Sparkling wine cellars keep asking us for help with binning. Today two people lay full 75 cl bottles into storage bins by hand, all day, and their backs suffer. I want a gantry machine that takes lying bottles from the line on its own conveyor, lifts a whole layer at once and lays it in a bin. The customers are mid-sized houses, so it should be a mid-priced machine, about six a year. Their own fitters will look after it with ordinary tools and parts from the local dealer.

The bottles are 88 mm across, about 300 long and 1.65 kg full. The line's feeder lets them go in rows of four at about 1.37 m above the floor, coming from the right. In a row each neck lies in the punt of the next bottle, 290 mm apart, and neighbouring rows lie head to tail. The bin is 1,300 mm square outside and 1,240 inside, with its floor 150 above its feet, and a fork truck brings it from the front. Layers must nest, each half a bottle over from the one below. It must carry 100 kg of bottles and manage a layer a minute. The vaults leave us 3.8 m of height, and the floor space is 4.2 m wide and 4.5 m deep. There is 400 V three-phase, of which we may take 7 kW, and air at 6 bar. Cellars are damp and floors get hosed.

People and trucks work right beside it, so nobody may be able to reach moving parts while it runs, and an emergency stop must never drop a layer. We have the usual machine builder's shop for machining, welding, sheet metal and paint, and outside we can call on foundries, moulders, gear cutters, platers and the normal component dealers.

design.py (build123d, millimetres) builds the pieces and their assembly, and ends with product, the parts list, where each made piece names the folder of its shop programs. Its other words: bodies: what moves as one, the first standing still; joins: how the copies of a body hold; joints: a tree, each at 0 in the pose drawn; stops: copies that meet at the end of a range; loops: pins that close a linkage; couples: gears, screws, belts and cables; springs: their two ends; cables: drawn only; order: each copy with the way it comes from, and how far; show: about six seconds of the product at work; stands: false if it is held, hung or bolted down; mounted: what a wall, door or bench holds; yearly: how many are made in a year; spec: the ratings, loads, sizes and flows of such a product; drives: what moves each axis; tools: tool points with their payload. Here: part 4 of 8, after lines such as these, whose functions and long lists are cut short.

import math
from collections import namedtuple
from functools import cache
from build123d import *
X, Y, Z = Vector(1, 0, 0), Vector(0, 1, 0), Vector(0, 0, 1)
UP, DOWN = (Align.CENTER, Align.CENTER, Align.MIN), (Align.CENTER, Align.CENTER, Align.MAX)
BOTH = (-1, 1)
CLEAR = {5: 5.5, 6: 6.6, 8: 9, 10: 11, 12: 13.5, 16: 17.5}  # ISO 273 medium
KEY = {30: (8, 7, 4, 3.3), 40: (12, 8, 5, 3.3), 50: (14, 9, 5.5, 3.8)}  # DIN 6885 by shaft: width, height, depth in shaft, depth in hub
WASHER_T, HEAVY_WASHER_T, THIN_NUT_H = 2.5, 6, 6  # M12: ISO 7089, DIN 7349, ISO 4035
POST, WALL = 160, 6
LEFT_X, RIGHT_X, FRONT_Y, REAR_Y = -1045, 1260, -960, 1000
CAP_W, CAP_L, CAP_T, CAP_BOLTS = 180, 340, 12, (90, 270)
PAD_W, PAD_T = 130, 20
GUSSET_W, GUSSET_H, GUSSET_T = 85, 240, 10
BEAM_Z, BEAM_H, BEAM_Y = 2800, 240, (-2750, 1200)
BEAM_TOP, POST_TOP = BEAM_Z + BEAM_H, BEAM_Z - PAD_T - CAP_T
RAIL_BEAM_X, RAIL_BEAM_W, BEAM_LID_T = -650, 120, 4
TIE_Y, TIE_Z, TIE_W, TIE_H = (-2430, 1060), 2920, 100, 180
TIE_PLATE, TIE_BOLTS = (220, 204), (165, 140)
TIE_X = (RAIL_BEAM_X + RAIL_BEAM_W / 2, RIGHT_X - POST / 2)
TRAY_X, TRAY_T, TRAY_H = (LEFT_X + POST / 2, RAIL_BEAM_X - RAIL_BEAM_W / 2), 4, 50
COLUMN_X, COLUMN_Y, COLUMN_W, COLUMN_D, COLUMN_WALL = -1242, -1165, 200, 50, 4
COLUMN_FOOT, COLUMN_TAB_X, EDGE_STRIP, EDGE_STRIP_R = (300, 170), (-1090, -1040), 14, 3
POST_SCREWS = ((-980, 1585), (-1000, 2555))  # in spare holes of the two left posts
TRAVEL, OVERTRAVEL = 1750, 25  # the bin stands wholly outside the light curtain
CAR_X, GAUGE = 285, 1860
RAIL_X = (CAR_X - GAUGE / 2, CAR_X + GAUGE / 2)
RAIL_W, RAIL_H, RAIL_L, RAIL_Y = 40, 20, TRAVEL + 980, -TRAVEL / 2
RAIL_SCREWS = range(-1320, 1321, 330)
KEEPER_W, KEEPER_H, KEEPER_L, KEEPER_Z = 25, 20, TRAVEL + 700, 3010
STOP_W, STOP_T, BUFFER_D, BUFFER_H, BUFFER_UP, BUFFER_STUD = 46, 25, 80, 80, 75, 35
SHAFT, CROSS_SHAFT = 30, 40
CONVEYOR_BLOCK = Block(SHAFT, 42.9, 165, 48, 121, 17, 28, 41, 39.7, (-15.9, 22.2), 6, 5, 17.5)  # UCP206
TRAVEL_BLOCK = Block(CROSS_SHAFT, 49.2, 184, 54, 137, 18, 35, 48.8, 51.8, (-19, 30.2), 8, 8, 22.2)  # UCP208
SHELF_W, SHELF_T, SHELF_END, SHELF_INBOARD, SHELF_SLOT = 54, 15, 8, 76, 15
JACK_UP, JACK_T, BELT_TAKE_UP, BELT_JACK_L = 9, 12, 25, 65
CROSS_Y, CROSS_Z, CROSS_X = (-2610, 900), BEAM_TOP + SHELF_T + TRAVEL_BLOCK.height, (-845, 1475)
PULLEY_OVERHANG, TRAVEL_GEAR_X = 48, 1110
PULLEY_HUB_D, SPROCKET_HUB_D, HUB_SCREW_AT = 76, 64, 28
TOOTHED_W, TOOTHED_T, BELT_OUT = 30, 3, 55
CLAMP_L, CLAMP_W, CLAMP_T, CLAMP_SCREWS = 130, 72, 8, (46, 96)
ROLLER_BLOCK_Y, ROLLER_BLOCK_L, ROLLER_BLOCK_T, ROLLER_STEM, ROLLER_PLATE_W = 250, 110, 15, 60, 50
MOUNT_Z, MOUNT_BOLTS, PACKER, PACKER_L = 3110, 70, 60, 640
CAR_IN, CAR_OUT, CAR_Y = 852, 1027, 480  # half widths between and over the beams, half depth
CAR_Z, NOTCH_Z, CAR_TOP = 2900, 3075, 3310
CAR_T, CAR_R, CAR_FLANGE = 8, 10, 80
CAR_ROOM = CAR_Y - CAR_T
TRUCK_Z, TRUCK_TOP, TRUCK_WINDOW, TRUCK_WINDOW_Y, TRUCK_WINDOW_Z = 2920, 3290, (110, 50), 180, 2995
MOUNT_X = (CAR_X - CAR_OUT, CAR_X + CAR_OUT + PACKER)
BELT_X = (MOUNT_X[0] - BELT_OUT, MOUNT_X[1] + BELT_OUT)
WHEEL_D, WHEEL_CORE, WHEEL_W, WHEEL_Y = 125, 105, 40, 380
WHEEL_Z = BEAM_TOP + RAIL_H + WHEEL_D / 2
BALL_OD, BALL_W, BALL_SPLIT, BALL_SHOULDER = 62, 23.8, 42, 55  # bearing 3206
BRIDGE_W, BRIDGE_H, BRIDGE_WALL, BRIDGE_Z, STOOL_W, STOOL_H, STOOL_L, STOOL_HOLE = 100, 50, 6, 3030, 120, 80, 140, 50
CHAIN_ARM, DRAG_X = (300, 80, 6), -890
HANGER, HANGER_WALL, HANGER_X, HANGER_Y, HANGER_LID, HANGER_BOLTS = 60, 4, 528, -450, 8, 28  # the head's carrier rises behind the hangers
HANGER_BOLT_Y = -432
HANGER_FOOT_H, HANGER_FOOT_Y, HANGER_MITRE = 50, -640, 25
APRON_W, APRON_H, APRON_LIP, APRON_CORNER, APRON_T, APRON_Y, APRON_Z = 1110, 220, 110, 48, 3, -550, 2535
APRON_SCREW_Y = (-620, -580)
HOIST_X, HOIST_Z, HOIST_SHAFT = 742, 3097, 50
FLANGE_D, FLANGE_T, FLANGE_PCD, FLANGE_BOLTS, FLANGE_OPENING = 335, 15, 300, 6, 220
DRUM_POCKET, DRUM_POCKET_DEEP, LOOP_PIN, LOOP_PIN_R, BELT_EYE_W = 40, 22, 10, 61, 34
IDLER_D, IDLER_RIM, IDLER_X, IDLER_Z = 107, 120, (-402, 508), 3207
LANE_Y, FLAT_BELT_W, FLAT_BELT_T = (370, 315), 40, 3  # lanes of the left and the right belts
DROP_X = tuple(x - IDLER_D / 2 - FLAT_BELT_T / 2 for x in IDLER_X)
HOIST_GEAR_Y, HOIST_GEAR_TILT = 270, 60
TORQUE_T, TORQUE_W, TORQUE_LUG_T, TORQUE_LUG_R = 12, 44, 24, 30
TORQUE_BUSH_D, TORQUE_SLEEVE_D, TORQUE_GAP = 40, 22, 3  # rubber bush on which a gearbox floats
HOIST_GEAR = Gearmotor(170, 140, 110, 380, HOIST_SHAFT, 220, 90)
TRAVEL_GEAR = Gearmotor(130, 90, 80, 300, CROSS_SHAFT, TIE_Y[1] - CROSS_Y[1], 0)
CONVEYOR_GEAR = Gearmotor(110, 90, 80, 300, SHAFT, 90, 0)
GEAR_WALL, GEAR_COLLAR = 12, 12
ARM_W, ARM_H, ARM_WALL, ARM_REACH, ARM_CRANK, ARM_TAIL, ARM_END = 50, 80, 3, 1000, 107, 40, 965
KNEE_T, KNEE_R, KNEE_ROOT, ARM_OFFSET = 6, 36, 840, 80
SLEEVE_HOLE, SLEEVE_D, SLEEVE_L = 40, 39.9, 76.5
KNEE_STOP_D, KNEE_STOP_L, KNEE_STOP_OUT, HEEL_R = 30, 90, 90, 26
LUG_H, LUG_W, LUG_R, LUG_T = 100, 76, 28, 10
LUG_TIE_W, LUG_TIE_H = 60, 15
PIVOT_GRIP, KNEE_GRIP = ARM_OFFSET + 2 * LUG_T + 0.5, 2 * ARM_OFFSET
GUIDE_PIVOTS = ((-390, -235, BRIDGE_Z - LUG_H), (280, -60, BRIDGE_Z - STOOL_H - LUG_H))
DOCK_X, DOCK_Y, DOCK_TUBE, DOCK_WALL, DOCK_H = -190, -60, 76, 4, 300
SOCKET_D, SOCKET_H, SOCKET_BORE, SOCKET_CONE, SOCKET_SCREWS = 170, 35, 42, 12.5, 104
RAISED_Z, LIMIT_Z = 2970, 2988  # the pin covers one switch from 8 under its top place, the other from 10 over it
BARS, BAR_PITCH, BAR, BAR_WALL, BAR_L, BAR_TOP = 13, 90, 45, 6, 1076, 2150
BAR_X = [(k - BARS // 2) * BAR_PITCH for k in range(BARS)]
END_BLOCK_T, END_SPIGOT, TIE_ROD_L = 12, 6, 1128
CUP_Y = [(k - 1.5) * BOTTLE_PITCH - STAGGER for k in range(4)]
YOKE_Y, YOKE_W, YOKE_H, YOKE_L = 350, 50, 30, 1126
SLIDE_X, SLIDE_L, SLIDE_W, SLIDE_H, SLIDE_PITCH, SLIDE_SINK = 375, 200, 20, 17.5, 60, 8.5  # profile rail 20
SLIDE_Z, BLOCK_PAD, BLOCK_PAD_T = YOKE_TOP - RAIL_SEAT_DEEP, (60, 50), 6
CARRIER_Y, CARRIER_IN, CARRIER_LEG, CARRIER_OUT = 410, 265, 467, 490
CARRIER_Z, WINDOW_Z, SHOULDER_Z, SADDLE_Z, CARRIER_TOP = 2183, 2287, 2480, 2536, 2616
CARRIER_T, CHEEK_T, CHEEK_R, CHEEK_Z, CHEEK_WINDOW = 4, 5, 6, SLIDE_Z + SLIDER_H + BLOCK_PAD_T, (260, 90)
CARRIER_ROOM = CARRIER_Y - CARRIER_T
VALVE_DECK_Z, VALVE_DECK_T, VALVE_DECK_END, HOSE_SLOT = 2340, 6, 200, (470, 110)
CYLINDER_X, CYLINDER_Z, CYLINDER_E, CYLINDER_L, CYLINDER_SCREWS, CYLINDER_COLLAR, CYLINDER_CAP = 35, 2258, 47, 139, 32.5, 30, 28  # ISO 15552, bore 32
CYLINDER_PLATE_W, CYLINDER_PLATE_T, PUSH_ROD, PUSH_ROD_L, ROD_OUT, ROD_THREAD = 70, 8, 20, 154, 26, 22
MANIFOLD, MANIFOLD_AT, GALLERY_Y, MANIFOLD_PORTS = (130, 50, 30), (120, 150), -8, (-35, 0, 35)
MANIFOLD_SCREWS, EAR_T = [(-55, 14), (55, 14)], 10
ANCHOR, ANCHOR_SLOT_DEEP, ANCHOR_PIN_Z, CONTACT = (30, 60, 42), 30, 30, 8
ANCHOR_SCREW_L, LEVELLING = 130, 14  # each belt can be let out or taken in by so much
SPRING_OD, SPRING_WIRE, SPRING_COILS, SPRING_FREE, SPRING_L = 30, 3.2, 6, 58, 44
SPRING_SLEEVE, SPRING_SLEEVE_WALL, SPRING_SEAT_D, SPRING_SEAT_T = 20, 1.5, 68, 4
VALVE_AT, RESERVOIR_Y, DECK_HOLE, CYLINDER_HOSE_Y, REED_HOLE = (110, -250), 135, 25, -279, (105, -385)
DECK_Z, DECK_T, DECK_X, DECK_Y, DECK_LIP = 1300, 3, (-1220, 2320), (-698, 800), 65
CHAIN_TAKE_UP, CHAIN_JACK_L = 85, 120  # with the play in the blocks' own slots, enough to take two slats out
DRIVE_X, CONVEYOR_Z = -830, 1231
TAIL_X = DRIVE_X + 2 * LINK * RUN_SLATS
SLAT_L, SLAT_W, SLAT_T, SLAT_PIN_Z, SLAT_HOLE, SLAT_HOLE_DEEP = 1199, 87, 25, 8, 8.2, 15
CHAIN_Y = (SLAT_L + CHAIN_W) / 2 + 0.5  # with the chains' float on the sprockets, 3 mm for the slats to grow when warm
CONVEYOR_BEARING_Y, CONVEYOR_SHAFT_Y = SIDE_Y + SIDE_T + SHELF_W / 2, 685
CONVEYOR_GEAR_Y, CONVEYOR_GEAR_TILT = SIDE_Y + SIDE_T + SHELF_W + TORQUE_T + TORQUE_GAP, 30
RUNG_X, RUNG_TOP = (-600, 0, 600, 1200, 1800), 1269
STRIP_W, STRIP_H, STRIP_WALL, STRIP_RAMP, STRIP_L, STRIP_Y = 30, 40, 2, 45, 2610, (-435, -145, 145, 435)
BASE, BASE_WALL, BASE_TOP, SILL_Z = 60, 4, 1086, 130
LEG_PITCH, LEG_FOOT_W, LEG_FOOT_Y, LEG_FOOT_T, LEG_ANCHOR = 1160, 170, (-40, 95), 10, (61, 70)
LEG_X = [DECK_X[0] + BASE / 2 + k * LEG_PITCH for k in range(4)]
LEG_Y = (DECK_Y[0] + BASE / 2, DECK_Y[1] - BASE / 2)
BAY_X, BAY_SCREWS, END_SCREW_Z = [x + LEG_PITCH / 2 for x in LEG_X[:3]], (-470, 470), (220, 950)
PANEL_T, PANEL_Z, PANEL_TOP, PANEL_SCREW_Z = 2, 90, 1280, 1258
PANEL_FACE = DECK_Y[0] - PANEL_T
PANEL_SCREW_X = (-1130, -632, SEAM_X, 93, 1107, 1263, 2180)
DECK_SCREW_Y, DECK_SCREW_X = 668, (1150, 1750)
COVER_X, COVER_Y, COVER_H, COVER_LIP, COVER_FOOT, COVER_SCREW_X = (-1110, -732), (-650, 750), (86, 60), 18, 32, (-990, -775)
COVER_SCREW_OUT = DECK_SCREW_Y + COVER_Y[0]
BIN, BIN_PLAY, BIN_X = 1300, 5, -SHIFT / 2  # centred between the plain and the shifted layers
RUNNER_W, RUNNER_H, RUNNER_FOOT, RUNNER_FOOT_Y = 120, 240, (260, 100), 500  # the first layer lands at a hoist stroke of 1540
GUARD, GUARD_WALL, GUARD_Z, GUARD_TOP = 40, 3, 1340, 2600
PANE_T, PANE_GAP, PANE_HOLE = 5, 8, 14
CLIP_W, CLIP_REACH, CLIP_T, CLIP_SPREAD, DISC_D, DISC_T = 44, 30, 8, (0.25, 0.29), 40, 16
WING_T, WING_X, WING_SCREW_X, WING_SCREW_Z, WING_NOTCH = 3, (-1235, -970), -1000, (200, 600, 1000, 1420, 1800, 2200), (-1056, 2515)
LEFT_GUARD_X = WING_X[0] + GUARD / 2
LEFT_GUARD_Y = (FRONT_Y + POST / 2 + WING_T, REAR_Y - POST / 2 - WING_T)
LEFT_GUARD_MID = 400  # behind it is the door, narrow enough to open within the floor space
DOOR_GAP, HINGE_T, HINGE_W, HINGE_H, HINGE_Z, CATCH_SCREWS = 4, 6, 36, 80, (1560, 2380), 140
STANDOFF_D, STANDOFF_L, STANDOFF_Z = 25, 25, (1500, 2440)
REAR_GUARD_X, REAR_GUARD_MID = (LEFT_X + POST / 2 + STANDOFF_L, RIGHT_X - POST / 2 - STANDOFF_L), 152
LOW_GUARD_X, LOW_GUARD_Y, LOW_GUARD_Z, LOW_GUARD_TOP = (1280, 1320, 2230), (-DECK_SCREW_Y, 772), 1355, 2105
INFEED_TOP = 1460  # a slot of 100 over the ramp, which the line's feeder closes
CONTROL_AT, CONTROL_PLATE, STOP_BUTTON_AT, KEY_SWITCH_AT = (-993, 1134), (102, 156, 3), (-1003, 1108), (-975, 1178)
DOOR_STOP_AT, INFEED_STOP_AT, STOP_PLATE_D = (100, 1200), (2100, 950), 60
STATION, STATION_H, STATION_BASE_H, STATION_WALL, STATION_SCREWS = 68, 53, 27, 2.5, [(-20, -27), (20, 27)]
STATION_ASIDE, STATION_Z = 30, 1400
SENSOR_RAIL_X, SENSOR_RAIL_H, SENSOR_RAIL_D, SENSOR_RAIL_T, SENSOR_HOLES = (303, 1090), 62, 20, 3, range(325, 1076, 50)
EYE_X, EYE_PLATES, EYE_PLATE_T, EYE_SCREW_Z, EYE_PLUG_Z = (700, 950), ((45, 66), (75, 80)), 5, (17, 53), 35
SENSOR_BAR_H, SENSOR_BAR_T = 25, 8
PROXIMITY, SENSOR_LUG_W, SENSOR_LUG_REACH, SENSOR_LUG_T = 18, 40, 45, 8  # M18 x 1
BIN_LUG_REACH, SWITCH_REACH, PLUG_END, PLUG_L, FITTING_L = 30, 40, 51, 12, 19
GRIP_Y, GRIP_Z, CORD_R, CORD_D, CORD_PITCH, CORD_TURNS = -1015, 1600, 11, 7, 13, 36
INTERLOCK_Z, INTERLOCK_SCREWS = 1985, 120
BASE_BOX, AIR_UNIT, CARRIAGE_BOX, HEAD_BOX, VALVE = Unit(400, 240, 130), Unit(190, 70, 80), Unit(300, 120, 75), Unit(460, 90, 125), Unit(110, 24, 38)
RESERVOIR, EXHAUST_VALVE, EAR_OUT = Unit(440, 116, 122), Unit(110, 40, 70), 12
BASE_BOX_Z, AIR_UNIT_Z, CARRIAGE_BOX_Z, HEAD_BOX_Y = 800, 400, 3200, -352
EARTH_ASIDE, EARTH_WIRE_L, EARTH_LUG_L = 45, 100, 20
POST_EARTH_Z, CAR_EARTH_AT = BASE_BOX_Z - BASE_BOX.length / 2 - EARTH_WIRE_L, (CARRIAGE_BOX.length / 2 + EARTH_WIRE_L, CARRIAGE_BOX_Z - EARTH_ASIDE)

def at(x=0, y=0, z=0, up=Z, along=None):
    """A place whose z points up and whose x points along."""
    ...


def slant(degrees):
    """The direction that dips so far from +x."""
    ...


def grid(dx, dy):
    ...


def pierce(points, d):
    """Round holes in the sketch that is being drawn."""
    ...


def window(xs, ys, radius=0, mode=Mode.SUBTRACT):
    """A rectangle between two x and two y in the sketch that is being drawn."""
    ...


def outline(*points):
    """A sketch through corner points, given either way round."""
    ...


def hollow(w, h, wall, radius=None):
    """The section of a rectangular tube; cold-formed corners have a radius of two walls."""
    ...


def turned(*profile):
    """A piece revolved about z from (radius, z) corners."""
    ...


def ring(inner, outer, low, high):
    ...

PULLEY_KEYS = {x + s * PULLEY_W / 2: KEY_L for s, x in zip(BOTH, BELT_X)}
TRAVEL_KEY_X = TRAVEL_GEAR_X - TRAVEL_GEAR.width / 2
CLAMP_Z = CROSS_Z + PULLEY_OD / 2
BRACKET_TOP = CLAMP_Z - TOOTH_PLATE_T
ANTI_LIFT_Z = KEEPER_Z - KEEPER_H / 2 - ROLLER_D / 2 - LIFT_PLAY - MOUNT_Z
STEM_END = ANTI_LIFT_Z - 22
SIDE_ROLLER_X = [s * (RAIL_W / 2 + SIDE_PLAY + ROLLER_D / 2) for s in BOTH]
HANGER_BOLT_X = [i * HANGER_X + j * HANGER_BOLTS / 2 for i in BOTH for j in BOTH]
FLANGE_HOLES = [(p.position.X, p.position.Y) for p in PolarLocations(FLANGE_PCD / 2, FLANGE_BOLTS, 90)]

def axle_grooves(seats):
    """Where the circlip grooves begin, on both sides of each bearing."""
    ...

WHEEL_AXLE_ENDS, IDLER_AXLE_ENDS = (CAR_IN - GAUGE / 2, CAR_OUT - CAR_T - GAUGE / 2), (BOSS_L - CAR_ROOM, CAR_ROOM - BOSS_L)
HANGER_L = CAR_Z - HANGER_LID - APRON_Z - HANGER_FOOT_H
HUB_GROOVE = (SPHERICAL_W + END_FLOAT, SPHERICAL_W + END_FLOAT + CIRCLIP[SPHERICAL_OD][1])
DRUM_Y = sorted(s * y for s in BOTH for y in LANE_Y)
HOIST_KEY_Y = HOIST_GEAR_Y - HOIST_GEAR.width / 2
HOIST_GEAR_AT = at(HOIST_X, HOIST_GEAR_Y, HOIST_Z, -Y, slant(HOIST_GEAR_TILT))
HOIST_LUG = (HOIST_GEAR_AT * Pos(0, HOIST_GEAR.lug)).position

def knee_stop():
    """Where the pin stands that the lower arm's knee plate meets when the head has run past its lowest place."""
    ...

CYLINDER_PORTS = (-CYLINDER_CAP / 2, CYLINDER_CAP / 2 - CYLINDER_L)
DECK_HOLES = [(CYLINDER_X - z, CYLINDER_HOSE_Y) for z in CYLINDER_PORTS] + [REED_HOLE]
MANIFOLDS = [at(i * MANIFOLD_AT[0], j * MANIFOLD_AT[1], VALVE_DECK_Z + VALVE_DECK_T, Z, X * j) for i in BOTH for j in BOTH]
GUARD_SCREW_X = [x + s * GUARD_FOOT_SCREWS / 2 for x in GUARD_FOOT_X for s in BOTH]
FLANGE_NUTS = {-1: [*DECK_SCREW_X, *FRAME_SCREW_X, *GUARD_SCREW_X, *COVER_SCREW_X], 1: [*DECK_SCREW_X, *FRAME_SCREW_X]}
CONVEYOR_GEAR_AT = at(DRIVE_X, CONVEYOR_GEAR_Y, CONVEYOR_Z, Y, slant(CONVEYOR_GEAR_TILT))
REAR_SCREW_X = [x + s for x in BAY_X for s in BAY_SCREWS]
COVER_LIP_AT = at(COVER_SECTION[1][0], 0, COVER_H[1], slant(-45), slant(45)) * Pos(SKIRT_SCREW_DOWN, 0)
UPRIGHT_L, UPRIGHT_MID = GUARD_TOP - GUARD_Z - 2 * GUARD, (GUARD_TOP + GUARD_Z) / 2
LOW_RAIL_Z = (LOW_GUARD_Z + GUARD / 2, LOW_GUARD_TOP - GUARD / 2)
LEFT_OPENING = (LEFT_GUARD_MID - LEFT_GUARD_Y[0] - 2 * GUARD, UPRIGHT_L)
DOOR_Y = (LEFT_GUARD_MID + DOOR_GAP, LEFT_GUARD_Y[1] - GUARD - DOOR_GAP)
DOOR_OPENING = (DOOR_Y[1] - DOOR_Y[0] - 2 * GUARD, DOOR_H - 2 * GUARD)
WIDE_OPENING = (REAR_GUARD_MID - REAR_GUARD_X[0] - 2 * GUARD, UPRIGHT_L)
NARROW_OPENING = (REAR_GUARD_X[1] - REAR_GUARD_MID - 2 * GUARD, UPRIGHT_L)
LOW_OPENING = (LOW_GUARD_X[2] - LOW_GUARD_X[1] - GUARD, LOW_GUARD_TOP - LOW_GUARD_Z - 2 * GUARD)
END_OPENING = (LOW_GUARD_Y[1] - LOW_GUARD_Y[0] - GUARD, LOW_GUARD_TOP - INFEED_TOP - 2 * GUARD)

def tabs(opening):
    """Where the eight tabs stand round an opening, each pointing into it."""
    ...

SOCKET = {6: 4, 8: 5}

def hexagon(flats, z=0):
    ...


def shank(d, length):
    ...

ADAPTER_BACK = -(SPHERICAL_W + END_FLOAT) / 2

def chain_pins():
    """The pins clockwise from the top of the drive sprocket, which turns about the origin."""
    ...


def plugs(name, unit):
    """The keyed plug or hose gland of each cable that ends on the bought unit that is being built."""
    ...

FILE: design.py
@cache
def make_hinge_leaf(side):  # the frame's leaf (1) has the pin and two knuckles, the door's (-1) one
    with BuildPart() as leaf:
        with BuildSketch():
            window((0, HINGE_T), (0, side * HINGE_W), mode=Mode.ADD)
            Circle(HINGE_T - 0.2)
        extrude(amount=HINGE_H / 2, both=True)
        if side > 0:
            Cylinder(HINGE_T + 0.2, HINGE_H / 2 + 0.1, mode=Mode.SUBTRACT)
            Cylinder(3, HINGE_H)
        else:
            with Locations(*[(0, 0, s * HINGE_H / 2) for s in BOTH]):
                Cylinder(HINGE_T + 0.2, HINGE_H / 2, mode=Mode.SUBTRACT)
            Hole(3.05)
    return leaf.part


GRIP_OUT, GRIP_L = 20, 125


@cache
def make_enabling_grip():  # hangs by the keyhole in its tab on the plane x = 0
    with BuildPart() as grip:
        with Locations((GRIP_OUT, 0, -18)):
            Cylinder(18, GRIP_L - 18, align=DOWN)
        fillet(grip.edges().group_by(Axis.Z)[-1], 12)
        with Locations((EAR_T / 2, 0, -18)):
            Box(EAR_T, 20, 60)
        with BuildSketch(Plane.YZ):
            SlotCenterPoint((0, -5), (0, 0), CLEAR[6])
            with Locations((0, -11)):
                Circle(5.5)
        extrude(amount=EAR_T, mode=Mode.SUBTRACT)
    return grip.part


@cache
def make_coiled_cord():
    with BuildPart() as cord:
        with BuildLine():
            path = Helix(CORD_PITCH, CORD_PITCH * CORD_TURNS, CORD_R)
        with BuildSketch(Plane(path @ 0, z_dir=path % 0)):
            Circle(CORD_D / 2)
        sweep(is_frenet=True)
    return cord.part


CONTROL_GRIP = CONTROL_PLATE[2] + PANEL_T


@cache
def make_switch_collar():
    return turned((0, -13), (11, -13), (11, 0), (14.75, 0), (14.75, 10), (13.75, 11), (0, 11))


@cache
def make_switch_nut():
    return ring(22, 29, -CONTROL_GRIP - 6, -CONTROL_GRIP)


@cache
def make_switch_contacts():
    with BuildPart() as contacts:
        with Locations((0, 0, -13)):
            Box(29.5, 29.5, 6, align=DOWN)
            with GridLocations(1, 10, 1, 2):
                Box(38, 9.7, 34, align=DOWN)
    return contacts.part


@cache
def make_mushroom():
    with BuildPart() as head:
        with Locations((0, 0, 20)):
            Cylinder(22, 19, align=UP)
        fillet(head.edges().group_by(Axis.Z)[-1], 9)
        with Locations((0, 0, 11)):
            Cylinder(9, 10, align=UP)
    return head.part


@cache
def make_station_base():
    with BuildPart() as base:
        with BuildSketch():
            RectangleRounded(STATION, STATION, 2 * STATION_WALL)
            pierce(STATION_SCREWS, 4.5)
        extrude(amount=STATION_WALL)
        extrude(hollow(STATION, STATION, STATION_WALL), STATION_BASE_H)
        plugs("Stop station base", base)
    return base.part


@cache
def make_station_lid():
    with BuildPart() as lid:
        with BuildSketch(Plane.XY.offset(STATION_H)):
            RectangleRounded(STATION, STATION, 2 * STATION_WALL)
        extrude(amount=-STATION_WALL)
        extrude(Plane.XY.offset(STATION_BASE_H) * hollow(STATION, STATION, STATION_WALL), STATION_H - STATION_BASE_H)
        add(Pos(0, 0, STATION_H) * make_switch_collar())
    return lid.part


@cache
def make_switch_key():
    with BuildPart() as key:
        with Locations((0, 0, 11)):
            Cylinder(9, 8, align=UP)
        with BuildSketch(Plane.XZ):
            window((-12, 12), (18, 42), 6, Mode.ADD)
            pierce([(0, 36)], 5)
        extrude(amount=1.2, both=True)
    return key.part


@cache
def make_pane_clamp():
    with BuildPart() as clamp:
        revolve(Plane.XZ * outline(*shank(8, PANE_T + CLIP_T + 1), (4, 0), (DISC_D / 2, 0), (DISC_D / 2, DISC_T - 5), (DISC_D / 2 - 6, DISC_T), (0, DISC_T)), Axis.Z)
        extrude(hexagon(SOCKET[8], DISC_T), -6, mode=Mode.SUBTRACT)
    return clamp.part


@cache
def make_grommet(hole, t):
    r, lip = hole / 2, 0.55 * hole
    return turned((r - 4, -3), (lip, -3), (lip, 0), (r, 0), (r, t), (lip, t), (lip, t + 3), (r - 4, t + 3))


# ======== Places

POSTS = [at(x, y) for y in (FRONT_Y, REAR_Y) for x in (LEFT_X, RIGHT_X)]
BEAM_MID = BEAM_Z + BEAM_H / 2
BEAM_LIDS_Y = (BEAM_Y[0], BEAM_Y[1] + BEAM_LID_T)
TIE_PADS = [at(x, y, TIE_Z, X * -s) for y in TIE_Y for s, x in zip(BOTH, TIE_X)]
STOP_Y = (-CAR_Y - TRAVEL - OVERTRAVEL - BUFFER_H, CAR_Y + OVERTRAVEL + BUFFER_H)
BUFFERS = [at(x, y, BEAM_TOP + BUFFER_UP, Y * -s, X * s) for x in RAIL_X for s, y in zip(BOTH, STOP_Y)]
CROSS_BEARING_X = [x - s * PULLEY_OVERHANG for s, x in zip(BOTH, BELT_X)]
TRAVEL_PILLOWS = [at(x, y, CROSS_Z, X * -s, Y * -s) for y in CROSS_Y for s, x in zip(BOTH, CROSS_BEARING_X)]
PILLOWS = [at(x, s * CONVEYOR_BEARING_Y, CONVEYOR_Z, Y, -X) for x in (TAIL_X, DRIVE_X) for s in BOTH]
# Under each block's foot; x points the way in which the idle shaft is taken up.
RETURN_SEATS, TRAVEL_SEATS = [[at(x, y, CROSS_Z - TRAVEL_BLOCK.height, Z, -Y) for x in CROSS_BEARING_X] for y in CROSS_Y]
TAIL_SEATS, DRIVE_SEATS = [[at(x, s * CONVEYOR_BEARING_Y, CONVEYOR_Z - CONVEYOR_BLOCK.height) for s in BOTH] for x in (TAIL_X, DRIVE_X)]
TAKE_UPS = [(p, TRAVEL_BLOCK) for p in RETURN_SEATS] + [(p, CONVEYOR_BLOCK) for p in TAIL_SEATS]
FIXED_BLOCKS = [(p, TRAVEL_BLOCK) for p in TRAVEL_SEATS] + [(p, CONVEYOR_BLOCK) for p in DRIVE_SEATS]
TAKE_UP_SEATS, PILLOW_SEATS = [[p * Pos(s * size.bolts / 2, 0, size.foot) for p, size in blocks for s in BOTH] for blocks in (TAKE_UPS, FIXED_BLOCKS)]
TAKE_UP_NUTS = [p * at(s * size.bolts / 2, 0, -SHELF_T, -Z) for p, size in TAKE_UPS for s in BOTH]
JACKS = [p * at(-size.length / 2, 0, JACK_UP, -X, -Y) for p, size in TAKE_UPS]
PULLEYS = [at(x, y, CROSS_Z, X * s, Z) for y in CROSS_Y for s, x in zip(BOTH, BELT_X)]
SPROCKETS = [at(x, s * CHAIN_Y, CONVEYOR_Z, Y * -s, slant(CONVEYOR_GEAR_TILT)) for x in (DRIVE_X, TAIL_X) for s in BOTH]
GEARS = {"Hoist": (HOIST_GEAR_AT, HOIST_GEAR), "Travel": (at(TRAVEL_GEAR_X, CROSS_Y[1], CROSS_Z, -X, Z), TRAVEL_GEAR), "Conveyor": (CONVEYOR_GEAR_AT, CONVEYOR_GEAR)}
TORQUE_EYES = [spot * Pos(0, size.lug) for spot, size in GEARS.values()]
TRUCKS = [at(CAR_X + s * CAR_IN, 0, TRUCK_Z, Z, X * s) for s in BOTH]
MOUNTS = [at(x, 0, MOUNT_Z, X * s, Y * s) for s, x in zip(BOTH, MOUNT_X)]
ROLLER_BRACKETS = [m * Pos(s * ROLLER_BLOCK_Y, 0) for m in MOUNTS for s in BOTH]
ROLLER_PLATES = [at(RAIL_X[1], s * ROLLER_BLOCK_Y, BEAM_TOP + RAIL_H + 3) for s in BOTH]
ROLLERS = [b * at(0, ANTI_LIFT_Z, 0, -Z) for b in ROLLER_BRACKETS] + [p * at(x, 0, 0, -Z) for p in ROLLER_PLATES for x in SIDE_ROLLER_X]
WHEELS = [at(x, k * WHEEL_Y, WHEEL_Z, X * s) for s, x in zip(BOTH, RAIL_X) for k in BOTH]
IDLERS = [at(x, s * y, IDLER_Z, Y * s) for x, y in zip(IDLER_X, LANE_Y) for s in BOTH]
SHEAVES = WHEELS + IDLERS
FLANGES = [at(HOIST_X, s * CAR_Y, HOIST_Z, Y * s) for s in BOTH]
HOIST_BEARINGS = [f * Pos(0, 0, FLANGE_T - ADAPTER_BACK) for f in FLANGES]
DRUMS = [at(HOIST_X, y, HOIST_Z, -Y, slant(HOIST_GEAR_TILT)) for y in DRUM_Y]
GUIDES = [at(*GUIDE_PIVOTS[0], Z, X), at(*GUIDE_PIVOTS[1], Z, Y)]
ARMS = [g * half for g in GUIDES for half in (Pos(), Pos(0, ARM_OFFSET, -2 * ARM_CRANK) * Rot(180, 0, 0))]
KNEE_PLATES = [a * at(0, y, 0, -Y) for a in ARMS for y in (-ARM_W / 2, ARM_W / 2 + KNEE_T)]
SLEEVES = [a * at(x, 0, z, Y) for a in ARMS for x, z in ((0, 0), (ARM_REACH, -ARM_CRANK))]
PIVOT_PINS = [a * at(0, -ARM_OFFSET / 2 - LUG_T, 0, Y) for a in ARMS]
KNEE_PINS = [g * at(ARM_REACH, -ARM_OFFSET / 2, -ARM_CRANK, Y) for g in GUIDES]
CUP_BARS = [at(x, 0, BAR_TOP - BAR / 2, Z, X * (-1) ** k) for k, x in enumerate(BAR_X)]
BAR_ENDS = [b * at(0, s * (BAR_L / 2 + END_BLOCK_T), 0, Y * s) for b in CUP_BARS for s in BOTH]
CUPS = [b * Pos(0, y, -BAR / 2) for b in CUP_BARS for y in CUP_Y]
SLIDES = [at(i * SLIDE_X, j * YOKE_Y, SLIDE_Z) for i in BOTH for j in BOTH]
CYLINDER_AT = at(CYLINDER_X, -YOKE_Y, CYLINDER_Z, -X, Z)
SIDE_PORTS = [m * at(x, -MANIFOLD[1] / 2, MANIFOLD[2] / 2, -Y) for m in MANIFOLDS for x in MANIFOLD_PORTS]
END_PORTS = [m * at(MANIFOLD[0] / 2, GALLERY_Y, MANIFOLD[2] / 2, X) for m in MANIFOLDS]
ANCHOR_HOLES = [at(x, s * y, CARRIER_TOP) for x, y in zip(DROP_X, LANE_Y) for s in BOTH]
ANCHORS = [h * Pos(0, 0, CONTACT + WASHER_T + THIN_NUT_H + LEVELLING) for h in ANCHOR_HOLES]
SPRING_SEATS = [h * Pos(0, 0, -CHEEK_T - SPRING_L) for h in ANCHOR_HOLES]
SWITCH_Y, SWITCH_Z = (ROLLER_BLOCK_Y + OVERTRAVEL, -ROLLER_BLOCK_Y - TRAVEL - OVERTRAVEL), MOUNT_Z + STEM_END - 5  # under the roller brackets
SWITCH_BRACKETS = [at(RIGHT_X + POST / 2, y, SWITCH_Z, -Z, Y) for y in SWITCH_Y]
SLOW_LUG = at(GUIDE_PIVOTS[1][0] + ARM_W / 2 + 5, CAR_Y - CAR_FLANGE + 30, CAR_Z, X, -Y)  # its switch sees the rear guide over the last 100 of the lift
SWITCHES = [b * Pos(s * OVERTRAVEL, SWITCH_REACH, SENSOR_LUG_T) for b in SWITCH_BRACKETS for s in (1, -1)] + [SLOW_LUG * Pos(0, SENSOR_LUG_REACH, SENSOR_LUG_T)]
UNITS = {
    "Connector box": (at(LEFT_X, REAR_Y + POST / 2, BASE_BOX_Z, Y, Z), BASE_BOX),
    "Air service unit": (at(LEFT_X, REAR_Y + POST / 2, AIR_UNIT_Z, Y, Z), AIR_UNIT),
    "Carriage terminal box": (at(CAR_X - CAR_IN + CAR_T, 0, CARRIAGE_BOX_Z, X), CARRIAGE_BOX),
    "Head terminal box": (at(0, HEAD_BOX_Y, SADDLE_Z), HEAD_BOX),
    "Shift valve": (at(*VALVE_AT, VALVE_DECK_Z + VALVE_DECK_T), VALVE),
    "Air reservoir": (at(0, RESERVOIR_Y, VALVE_DECK_Z, -Z), RESERVOIR),
    "Exhaust valve": (at(-VALVE_AT[0], VALVE_AT[1], VALVE_DECK_Z + VALVE_DECK_T), EXHAUST_VALVE),
}
BIN_LUG = at(HANGER_X + HANGER / 2, HANGER_Y, APRON_Z + 12, Z, -Y)
CONVEYOR_SHAFTS = [at(x, 0, CONVEYOR_Z, slant(CONVEYOR_GEAR_TILT), Y) for x in (DRIVE_X, TAIL_X)]
CHAIN_POINTS = [Vector(DRIVE_X + p.X, 0, CONVEYOR_Z + p.Y) for p in chain_pins()]
SLATS = [at(*((p + q) / 2), (q - p).cross(Y).normalized(), Y * (-1) ** (k + 1)) * Pos(0, 0, -SLAT_PIN_Z) for k, (p, q) in enumerate(zip(CHAIN_POINTS[::2], CHAIN_POINTS[1::2]))]
STRIPS = [at(RUNG_X[2], y, RUNG_TOP + STRIP_H / 2) for y in STRIP_Y] + [at(RUNG_X[2], y, BASE_TOP + STRIP_H / 2) for y in STRIP_Y[::3]]
RUNNER_X = [BIN_X + s * (BIN / 2 + BIN_PLAY - RUNNER_W / 2) for s in BOTH]
LEFT_PANES = [at(LEFT_GUARD_X, sum(span) / 2, UPRIGHT_MID, X) for span in ((LEFT_GUARD_Y[0], LEFT_GUARD_MID), DOOR_Y)]
HINGES = [at(WING_X[0] - HINGE_T, DOOR_Y[1] + DOOR_GAP / 2, z) for z in HINGE_Z]
INTERLOCK, CATCH = [at(WING_X[0], y, INTERLOCK_Z, -X) for y in (LEFT_GUARD_MID - GUARD / 2, DOOR_Y[0] + GUARD / 2)]
REAR_PANES = [at((x + REAR_GUARD_MID) / 2, REAR_Y, UPRIGHT_MID, -Y) for x in REAR_GUARD_X]
LOW_PANES = [at(sum(LOW_GUARD_X[1:]) / 2, y, sum(LOW_RAIL_Z) / 2, -Y) for y in LOW_GUARD_Y]
END_PANE = at(LOW_GUARD_X[2], sum(LOW_GUARD_Y) / 2, (INFEED_TOP + LOW_GUARD_TOP) / 2, X)
PANE_SEAT = Pos(0, 0, -4)
PANES = zip(LEFT_PANES + REAR_PANES + LOW_PANES + [END_PANE], (LEFT_OPENING, DOOR_OPENING, WIDE_OPENING, NARROW_OPENING, LOW_OPENING, LOW_OPENING, END_OPENING))
TABS = [p * PANE_SEAT * tab for p, opening in PANES for tab in tabs(opening)]
SKIRT_AT = at(COVER_X[0], sum(COVER_Y) / 2, DECK_Z) * COVER_LIP_AT
STANDOFFS = [at(x + s * STANDOFF_L, REAR_Y, z, X * -s) for s, x in zip(BOTH, REAR_GUARD_X) for z in STANDOFF_Z]
STOP_BUTTON, KEY_SWITCH = [[at(x, PANEL_FACE - CONTROL_PLATE[2], z, -Y)] for x, z in (STOP_BUTTON_AT, KEY_SWITCH_AT)]
STOP_BUTTONS = STOP_BUTTON + [at(DECK_X[0] - CONTROL_GRIP, *DOOR_STOP_AT, -X), at(INFEED_STOP_AT[0], DECK_Y[0] - CONTROL_GRIP, INFEED_STOP_AT[1], -Y)]
STATIONS = [at(RIGHT_X + STATION_ASIDE, FRONT_Y - POST / 2, STATION_Z, -Y), at(LEFT_X - POST / 2, REAR_Y + STATION_ASIDE, STATION_Z, -X, -Y)]
HOLDERS = [at(x, PANEL_FACE - SENSOR_RAIL_T - SENSOR_BAR_T, PANEL_SCREW_Z, -Y) for x in EYE_X]
EARTH_LUGS = [at(LEFT_X + EARTH_ASIDE, REAR_Y + POST / 2, POST_EARTH_Z, Y, Z), at(CAR_X - CAR_IN + CAR_T, *CAR_EARTH_AT, X, -Y), at(LEG_X[1] - BASE / 2, LEG_Y[1], END_SCREW_Z[1], -X, -Z)]

RIVET_SEATS = {  # by the copy that the nuts are set in
    "Base tube-1": [at(x, -DECK_SCREW_Y, BASE_TOP) for x in RUNG_X[::2]],
    **{f"Bearer-{2 * k}": [at(x, DECK_SCREW_Y, BASE_TOP)] for k, x in enumerate(RUNG_X[::2], 1)},
    **{f"Sill-{3 * j + k}": [at(x + u, DECK_Y[j], SILL_Z, Y * s) for u in BAY_SCREWS] for j, s in enumerate(BOTH) for k, x in enumerate(BAY_X, 1)},
    **{f"Leg-{4 * j + k}": [at(x, y, z, X * s) for z in END_SCREW_Z] for j, y in enumerate(LEG_Y) for k, s, x in zip((1, 4), BOTH, DECK_X)},
    "Leg-6": EARTH_LUGS[2:],
    **{f"{name} conveyor side-1": [at(x, s * DECK_SCREW_Y, DECK_Z - DECK_T) for x in FLANGE_NUTS[s]] for name, s in zip(("Front", "Rear"), BOTH)},
    "Front deck-1": [at(x, DECK_Y[0], PANEL_SCREW_Z, -Y) for x in (*PANEL_SCREW_X, SENSOR_HOLES[0], SENSOR_HOLES[-1])],
    "Rear deck-1": ([at(x, LOW_GUARD_Y[1], DECK_Z) for x in GUARD_SCREW_X] + [at(x, COVER_Y[1] + COVER_SCREW_OUT, DECK_Z) for x in COVER_SCREW_X]
                    + [at(x, DECK_Y[1], PANEL_SCREW_Z, Y) for x in REAR_SCREW_X]),
    **{f"Hanger foot-{k}": [at(s * HANGER_X, y, APRON_Z, -Z) for y in APRON_SCREW_Y] for k, s in enumerate(BOTH, 1)},
    "Interlock upright-1": [INTERLOCK * Pos(0, s * INTERLOCK_SCREWS / 2) for s in BOTH],
    "Door lock stile-1": [CATCH * Pos(0, s * CATCH_SCREWS / 2) for s in BOTH],
}
CORD_AT = Vector(LEFT_X + POST / 2 + GRIP_OUT, GRIP_Y, GRIP_Z - GRIP_L - CORD_D / 2 - CORD_PITCH * CORD_TURNS)

AT = {
    # Portal
    "Front left post": POSTS[0:1],
    "Front right post": POSTS[1:2],
    "Rear left post": POSTS[2:3],
    "Rear right post": POSTS[3:4],
    "Foot plate": POSTS,
    "Post cap": [p * Pos(0, 0, POST_TOP) for p in POSTS],
    "Gusset": [p * at(GUSSET_T / 2, -POST / 2, POST_TOP, -X, -Y) for p in POSTS[2:]],
    "Beam pad": [p * Pos(0, 0, BEAM_Z - PAD_T) for p in POSTS],
    "Cap bolt": [p * at(x, y, POST_TOP, -Z) for p in POSTS for x, y in grid(*CAP_BOLTS)],
    "Left beam": [at(LEFT_X, 0, BEAM_MID)],
    "Right beam": [at(RIGHT_X, 0, BEAM_MID)],
    "Inner beam": [at(RAIL_BEAM_X, 0, BEAM_MID)],
    "Beam end plate": [at(x, y, BEAM_MID, -Y) for x in (LEFT_X, RIGHT_X) for y in BEAM_LIDS_Y],
    "Inner beam end plate": [at(RAIL_BEAM_X, y, BEAM_MID, -Y) for y in BEAM_LIDS_Y],
    "Beam spacer": [at(sum(TRAY_X) / 2, y, TIE_Z) for y in TIE_Y],
    "Cable tray": [at(sum(TRAY_X) / 2, 0, BEAM_Z)],
    "Tie pad": TIE_PADS,
    "Tie plate": [p * Pos(0, 0, PAD_T) for p in TIE_PADS],
    "Cross tie": [at(sum(TIE_X) / 2, y, TIE_Z) for y in TIE_Y],
    "Tie bolt": [p * Pos(x, y, PAD_T + CAP_T) for p in TIE_PADS for x, y in grid(*TIE_BOLTS)],
    "Yellow column": [at(COLUMN_X, COLUMN_Y, (BEAM_TOP + LEG_FOOT_T) / 2)],
    "Column foot": [at(COLUMN_X, COLUMN_Y - COLUMN_D)],
    "Column top plate": [at(COLUMN_X, COLUMN_Y, BEAM_TOP)],
    "Column bolt": [at(x, COLUMN_Y, BEAM_TOP + CAR_T) for x in COLUMN_TAB_X],
    "Edge strip": [at(COLUMN_X + (COLUMN_W + EDGE_STRIP) / 2, COLUMN_Y, 100)],
    "Post screw": [at(x, y - POST / 2, z, -Y) for (x, z), y in zip(POST_SCREWS, (FRONT_Y, REAR_Y))],
    # Travel drive
    "Running rail": [at(x, RAIL_Y, BEAM_TOP) for x in RAIL_X],
    "Rail screw": [at(x, RAIL_Y + y, BEAM_TOP + RAIL_H) for x in RAIL_X for y in RAIL_SCREWS],
    "Keeper strip": [at(x, RAIL_Y, KEEPER_Z) for x in (TRAY_X[1] - KEEPER_W / 2, RIGHT_X + (POST + KEEPER_W) / 2)],
    "Buffer stop": [b * Pos(0, -BUFFER_UP, -STOP_T) for b in BUFFERS],
    "Buffer stud": BUFFERS,
    "Buffer": BUFFERS,
    **{name: [p * at(0, 0, -SHELF_T / 2, Z * -s) for s, p in zip(BOTH, seats)] for name, seats in (("Return shelf", RETURN_SEATS), ("Travel shelf", TRAVEL_SEATS))},
    "Tail shelf": [p * Pos(0, 0, -SHELF_T / 2) for p in TAIL_SEATS],
    "Bearing shelf": [p * Pos(0, 0, -SHELF_T / 2) for p in DRIVE_SEATS],
    "Jack lug": [p * Pos(0, -JACK_UP - SHELF_T, SHELF_END) for p in JACKS],
    "Jack bolt": [p * Pos(0, 0, BELT_JACK_L) for p in JACKS[:2]],
    "Tail jack bolt": [p * Pos(0, 0, CHAIN_JACK_L) for p in JACKS[2:]],
    "Jack lock nut": [p * Pos(0, 0, SHELF_END + JACK_T) for p in JACKS],
    "Travel pillow block": TRAVEL_PILLOWS,
    "Travel pillow block ring": TRAVEL_PILLOWS,
    "Travel grub screw": [p * at(0, CROSS_SHAFT / 2 + TRAVEL_BLOCK.grub_l, TRAVEL_BLOCK.grub_at, Y) for p in TRAVEL_PILLOWS],
    "Pillow block": PILLOWS,
    "Pillow block ring": PILLOWS,
    "Grub screw": ([p * at(0, SHAFT / 2 + CONVEYOR_BLOCK.grub_l, CONVEYOR_BLOCK.grub_at, Y) for p in PILLOWS]
                   + [p * at(-size.bore / 2 - CONVEYOR_BLOCK.grub_l, 0, -GEAR_COLLAR / 2, -X) for p, size in GEARS.values()]),
    "Pillow washer": TAKE_UP_SEATS + PILLOW_SEATS + TAKE_UP_NUTS,
    "Pillow bolt": [p * Pos(0, 0, HEAVY_WASHER_T) for p in PILLOW_SEATS],
    "Take-up bolt": [p * Pos(0, 0, HEAVY_WASHER_T) for p in TAKE_UP_SEATS],
    "Take-up nut": [p * Pos(0, 0, HEAVY_WASHER_T) for p in TAKE_UP_NUTS],
    "Return shaft": [at(0, CROSS_Y[0], CROSS_Z)],
    "Travel shaft": [at(0, CROSS_Y[1], CROSS_Z)],
    "Travel key": [at(x, y, CROSS_Z) for y in CROSS_Y for x in PULLEY_KEYS],
    "Travel gear key": [at(TRAVEL_KEY_X, CROSS_Y[1], CROSS_Z)],
    "Travel pulley": PULLEYS,
    "Hub set screw": [p * at(d / 2 + KEY[d][1] - KEY[d][2] + 12, 0, HUB_SCREW_AT, X) for d, hubs in ((CROSS_SHAFT, PULLEYS), (SHAFT, SPROCKETS)) for p in hubs],
    "Travel belt": [at(x, sum(CROSS_Y) / 2, CROSS_Z, X) for x in BELT_X],
    "Travel torque arm": [at(TRAVEL_GEAR_X + TORQUE_GAP, TIE_Y[1], TIE_Z + TIE_H / 2, X)],
    # Carriage
    "Carriage front": [at(CAR_X, -CAR_Y, CAR_Z)],
    "Carriage rear": [at(CAR_X, CAR_Y, CAR_Z)],
    "Left truck web": TRUCKS[:1],
    "Right truck web": TRUCKS[1:],
    "Left truck hood": TRUCKS[:1],
    "Right truck hood": TRUCKS[1:],
    "Outrigger tube": [at(MOUNT_X[1] - PACKER / 2, 0, MOUNT_Z)],
    "Bridge tube": [at(x, 0, BRIDGE_Z + BRIDGE_H / 2) for x in (GUIDE_PIVOTS[0][0], DOCK_X, GUIDE_PIVOTS[1][0])],
    "Bridge stool": [at(x, DOCK_Y, BRIDGE_Z - STOOL_H / 2) for x in (DOCK_X, GUIDE_PIVOTS[1][0])],
    "Drag chain arm": [at(DRAG_X + CHAIN_ARM[0] / 2 - 50, 0, TRUCK_TOP)],
    "Wheel axle": WHEELS,
    "Wheel": WHEELS,
    "Wheel tyre": WHEELS,
    "Axle boss": [at(x, s * CAR_ROOM, IDLER_Z, Y * -s) for x in IDLER_X for s in BOTH],
    "Left idler axle": [at(IDLER_X[0], 0, IDLER_Z, Y)],
    "Right idler axle": [at(IDLER_X[1], 0, IDLER_Z, Y)],
    "Idler": IDLERS,
    "Ball bearing inner": SHEAVES,
    "Ball bearing outer": SHEAVES,
    "Bore circlip": [p * Pos(0, 0, BALL_W / 2 + 0.05) for p in SHEAVES],
    "Axle circlip": [p * Pos(0, 0, z + 0.05) for p in SHEAVES for z in axle_grooves([0])],
    "Wheel axle bolt, thread lock": [w * at(0, 0, z + s * CAR_T, Z * s) for w in WHEELS for s, z in zip(BOTH, WHEEL_AXLE_ENDS)],
    "Idler axle bolt": [at(x, s * CAR_Y, IDLER_Z, Y * s) for x in IDLER_X for s in BOTH],
    "Side roller plate": ROLLER_PLATES,
    "Roller bracket": ROLLER_BRACKETS,
    "Roller bracket bolt": [b * Pos(s * MOUNT_BOLTS / 2, 0, ROLLER_BLOCK_T) for b in ROLLER_BRACKETS for s in BOTH],
    "Roller stud": ROLLERS,
    "Roller": ROLLERS,
    "Roller nut": [p * at(0, 0, -ROLLER_BLOCK_T, -Z) for p in ROLLERS],
    "Belt bracket": [at(x, 0, BRACKET_TOP, Z, X * s) for s, x in zip(BOTH, MOUNT_X)],
    "Belt bracket bolt, thread lock": [m * Pos(s * MOUNT_BOLTS / 2, 0, CLAMP_T) for m in MOUNTS for s in BOTH],
    "Belt tooth plate": [at(x, 0, CLAMP_Z) for x in BELT_X],
    "Belt clamp plate": [at(x, 0, CLAMP_Z + TOOTHED_T) for x in BELT_X],
    "Belt clamp bolt": [at(x + u, v, CLAMP_Z + TOOTHED_T + CAR_T) for x in BELT_X for u, v in grid(*CLAMP_SCREWS)],
    "Hanger": [at(s * HANGER_X, HANGER_Y, CAR_Z - HANGER_LID - HANGER_L / 2) for s in BOTH],
    "Hanger top plate": [at(s * HANGER_X, HANGER_Y, CAR_Z - HANGER_LID) for s in BOTH],
    "Hanger foot": [at(s * HANGER_X, HANGER_FOOT_Y, APRON_Z + HANGER_FOOT_H / 2) for s in BOTH],
    "Hanger bolt": [at(x, HANGER_BOLT_Y, CAR_Z + CAR_T) for x in HANGER_BOLT_X],
    "Bin sensor lug": [BIN_LUG],
    "Bin sensor": [BIN_LUG * Pos(0, BIN_LUG_REACH, SENSOR_LUG_T)],
    "Apron": [at(0, APRON_Y, APRON_Z)],
    "Apron screw, thread lock": [at(s * HANGER_X, y, APRON_Z - APRON_T, -Z) for s in BOTH for y in APRON_SCREW_Y],
    # Hoist
    "Bearing flange": FLANGES,
    "Bearing hub": [f * Pos(0, 0, FLANGE_T) for f in FLANGES],
    "Flange bolt": [f * Pos(x, y, FLANGE_T) for f in FLANGES for x, y in FLANGE_HOLES],
    "Flange nut": [f * at(x, y, -CAR_T, -Z) for f in FLANGES for x, y in FLANGE_HOLES],
    "Hoist bearing inner": HOIST_BEARINGS,
    "Hoist bearing outer": HOIST_BEARINGS,
    "Hoist shaft": [at(HOIST_X, 0, HOIST_Z, slant(HOIST_GEAR_TILT), Y)],
    "Hoist key": [at(HOIST_X, y, HOIST_Z, slant(HOIST_GEAR_TILT), Y) for y in DRUM_Y],
    "Hoist gear key": [at(HOIST_X, HOIST_KEY_Y, HOIST_Z, slant(HOIST_GEAR_TILT), Y)],
    "Adapter sleeve": HOIST_BEARINGS,
    "Adapter nut": HOIST_BEARINGS,
    "Hub circlip": [f * Pos(0, 0, FLANGE_T + HUB_GROOVE[0] + 0.05) for f in FLANGES],
    "Drum": DRUMS,
    "Drum set screw": [d * at(HOIST_SHAFT / 2 + KEY[HOIST_SHAFT][1] - KEY[HOIST_SHAFT][2] + 12, 0, 0, X) for d in DRUMS],
    "Drum pin": [d * Pos(LOOP_PIN_R, 0) for d in DRUMS],
    "Lift belt": DRUMS,
    "Hoist torque arm": [at(CAR_X + CAR_IN - CAR_T, HOIST_GEAR_Y + TORQUE_GAP, HOIST_LUG.Z, Y, -Z)],
    "Torque bush": TORQUE_EYES,
    "Torque bush sleeve": TORQUE_EYES,
    "Torque bolt": [p * Pos(0, 0, TORQUE_LUG_T + TORQUE_GAP) for p in TORQUE_EYES],
    # Folding guides and dock
    "Guide arm": ARMS,
    "Knee stop plate": KNEE_PLATES[:2],
    "Knee plate": KNEE_PLATES[2:],
    "Knee stop": [KNEE_PLATES[0] * Pos(knee_stop()) * Pos(0, 0, KNEE_T - KNEE_STOP_L)],
    "Pivot sleeve": SLEEVES,
    "Pivot bush": [p * at(0, 0, s * SLEEVE_L / 2, Z * s) for p in SLEEVES for s in BOTH],
    "Pivot lug": [a * at(0, y, LUG_H, Y) for a in ARMS for y in (-ARM_OFFSET / 2 - LUG_T, ARM_OFFSET / 2)],
    "Lug tie": [a * Pos(0, 0, LUG_H - LUG_TIE_H / 2) for a in ARMS[:2]],
    "Pivot pin": PIVOT_PINS,
    "Knee pin": KNEE_PINS,
    "Pin circlip": [p * Pos(0, 0, grip + 0.05) for pins, grip in ((PIVOT_PINS, PIVOT_GRIP), (KNEE_PINS, KNEE_GRIP)) for p in pins],
    "Dock tube": [at(DOCK_X, DOCK_Y, SADDLE_Z)],
    "Dock pin": [at(DOCK_X, DOCK_Y, SADDLE_Z + DOCK_H)],
    "Dock socket": [at(DOCK_X, DOCK_Y, BRIDGE_Z - STOOL_H, -Z)],
    "Socket bolt": [at(DOCK_X, DOCK_Y + s * SOCKET_SCREWS / 2, BRIDGE_Z - STOOL_H - SOCKET_H, -Z) for s in BOTH],
    "Socket nut": [at(DOCK_X, DOCK_Y + s * SOCKET_SCREWS / 2, BRIDGE_Z - STOOL_H + BRIDGE_WALL) for s in BOTH],
    "Dock switch": [at(DOCK_X + s * STOOL_W / 2, DOCK_Y, z, X * s) for s, z in zip(BOTH, (RAISED_Z, LIMIT_Z))],
    # Head
    "Carrier plate": [at(0, y, CARRIER_Z, -Y) for y in (-CARRIER_ROOM, CARRIER_Y)],
    "Left carrier channel": [at(0, 0, CHEEK_Z, Z, -X)],
    "Right carrier channel": [at(0, 0, CHEEK_Z)],
    "Carrier tube": [at(0, DOCK_Y, SADDLE_Z - BRIDGE_H / 2)],
    "Box tube": [at(0, HEAD_BOX_Y, SADDLE_Z - BRIDGE_H / 2)],
    "Valve deck": [at(0, 0, VALVE_DECK_Z)],
    "Deck grommet": [at(x, y, VALVE_DECK_Z) for x, y in DECK_HOLES],
    "Belt anchor": ANCHORS,
    "Anchor pin": [a * at(0, ANCHOR[1] / 2, ANCHOR_PIN_Z, Y) for a in ANCHORS],
    "Anchor nut": [a * at(0, -ANCHOR[1] / 2, ANCHOR_PIN_Z, -Y) for a in ANCHORS],
    "Anchor screw": [a * Pos(0, 0, ANCHOR[2] - ANCHOR_SLOT_DEEP) for a in ANCHORS],
    "Anchor lock nut": [h * Pos(0, 0, CONTACT + WASHER_T) for h in ANCHOR_HOLES],
    "Anchor washer": [h * Pos(0, 0, CONTACT) for h in ANCHOR_HOLES],
    "Anchor tube": SPRING_SEATS,
    "Levelling nut": [p * at(0, 0, -SPRING_SEAT_T, -Z) for p in SPRING_SEATS],
    "Spring seat": SPRING_SEATS,
    "Spring sleeve": SPRING_SEATS,
    "Contact spring": SPRING_SEATS,
    "Cylinder plate": [at(CYLINDER_X, -YOKE_Y, CYLINDER_Z, -X, -Y)],
    "Shift cylinder": [CYLINDER_AT],
    "Shift cylinder rod": [CYLINDER_AT],
    "Cylinder screw": [CYLINDER_AT * Pos(x, y, CYLINDER_PLATE_T) for x, y in grid(CYLINDER_SCREWS, CYLINDER_SCREWS)],
    "Cylinder fitting": [CYLINDER_AT * at(0, CYLINDER_E / 2, z, Y) for z in CYLINDER_PORTS],
    "Rod coupler": [CYLINDER_AT * Pos(0, 0, ROD_OUT)],
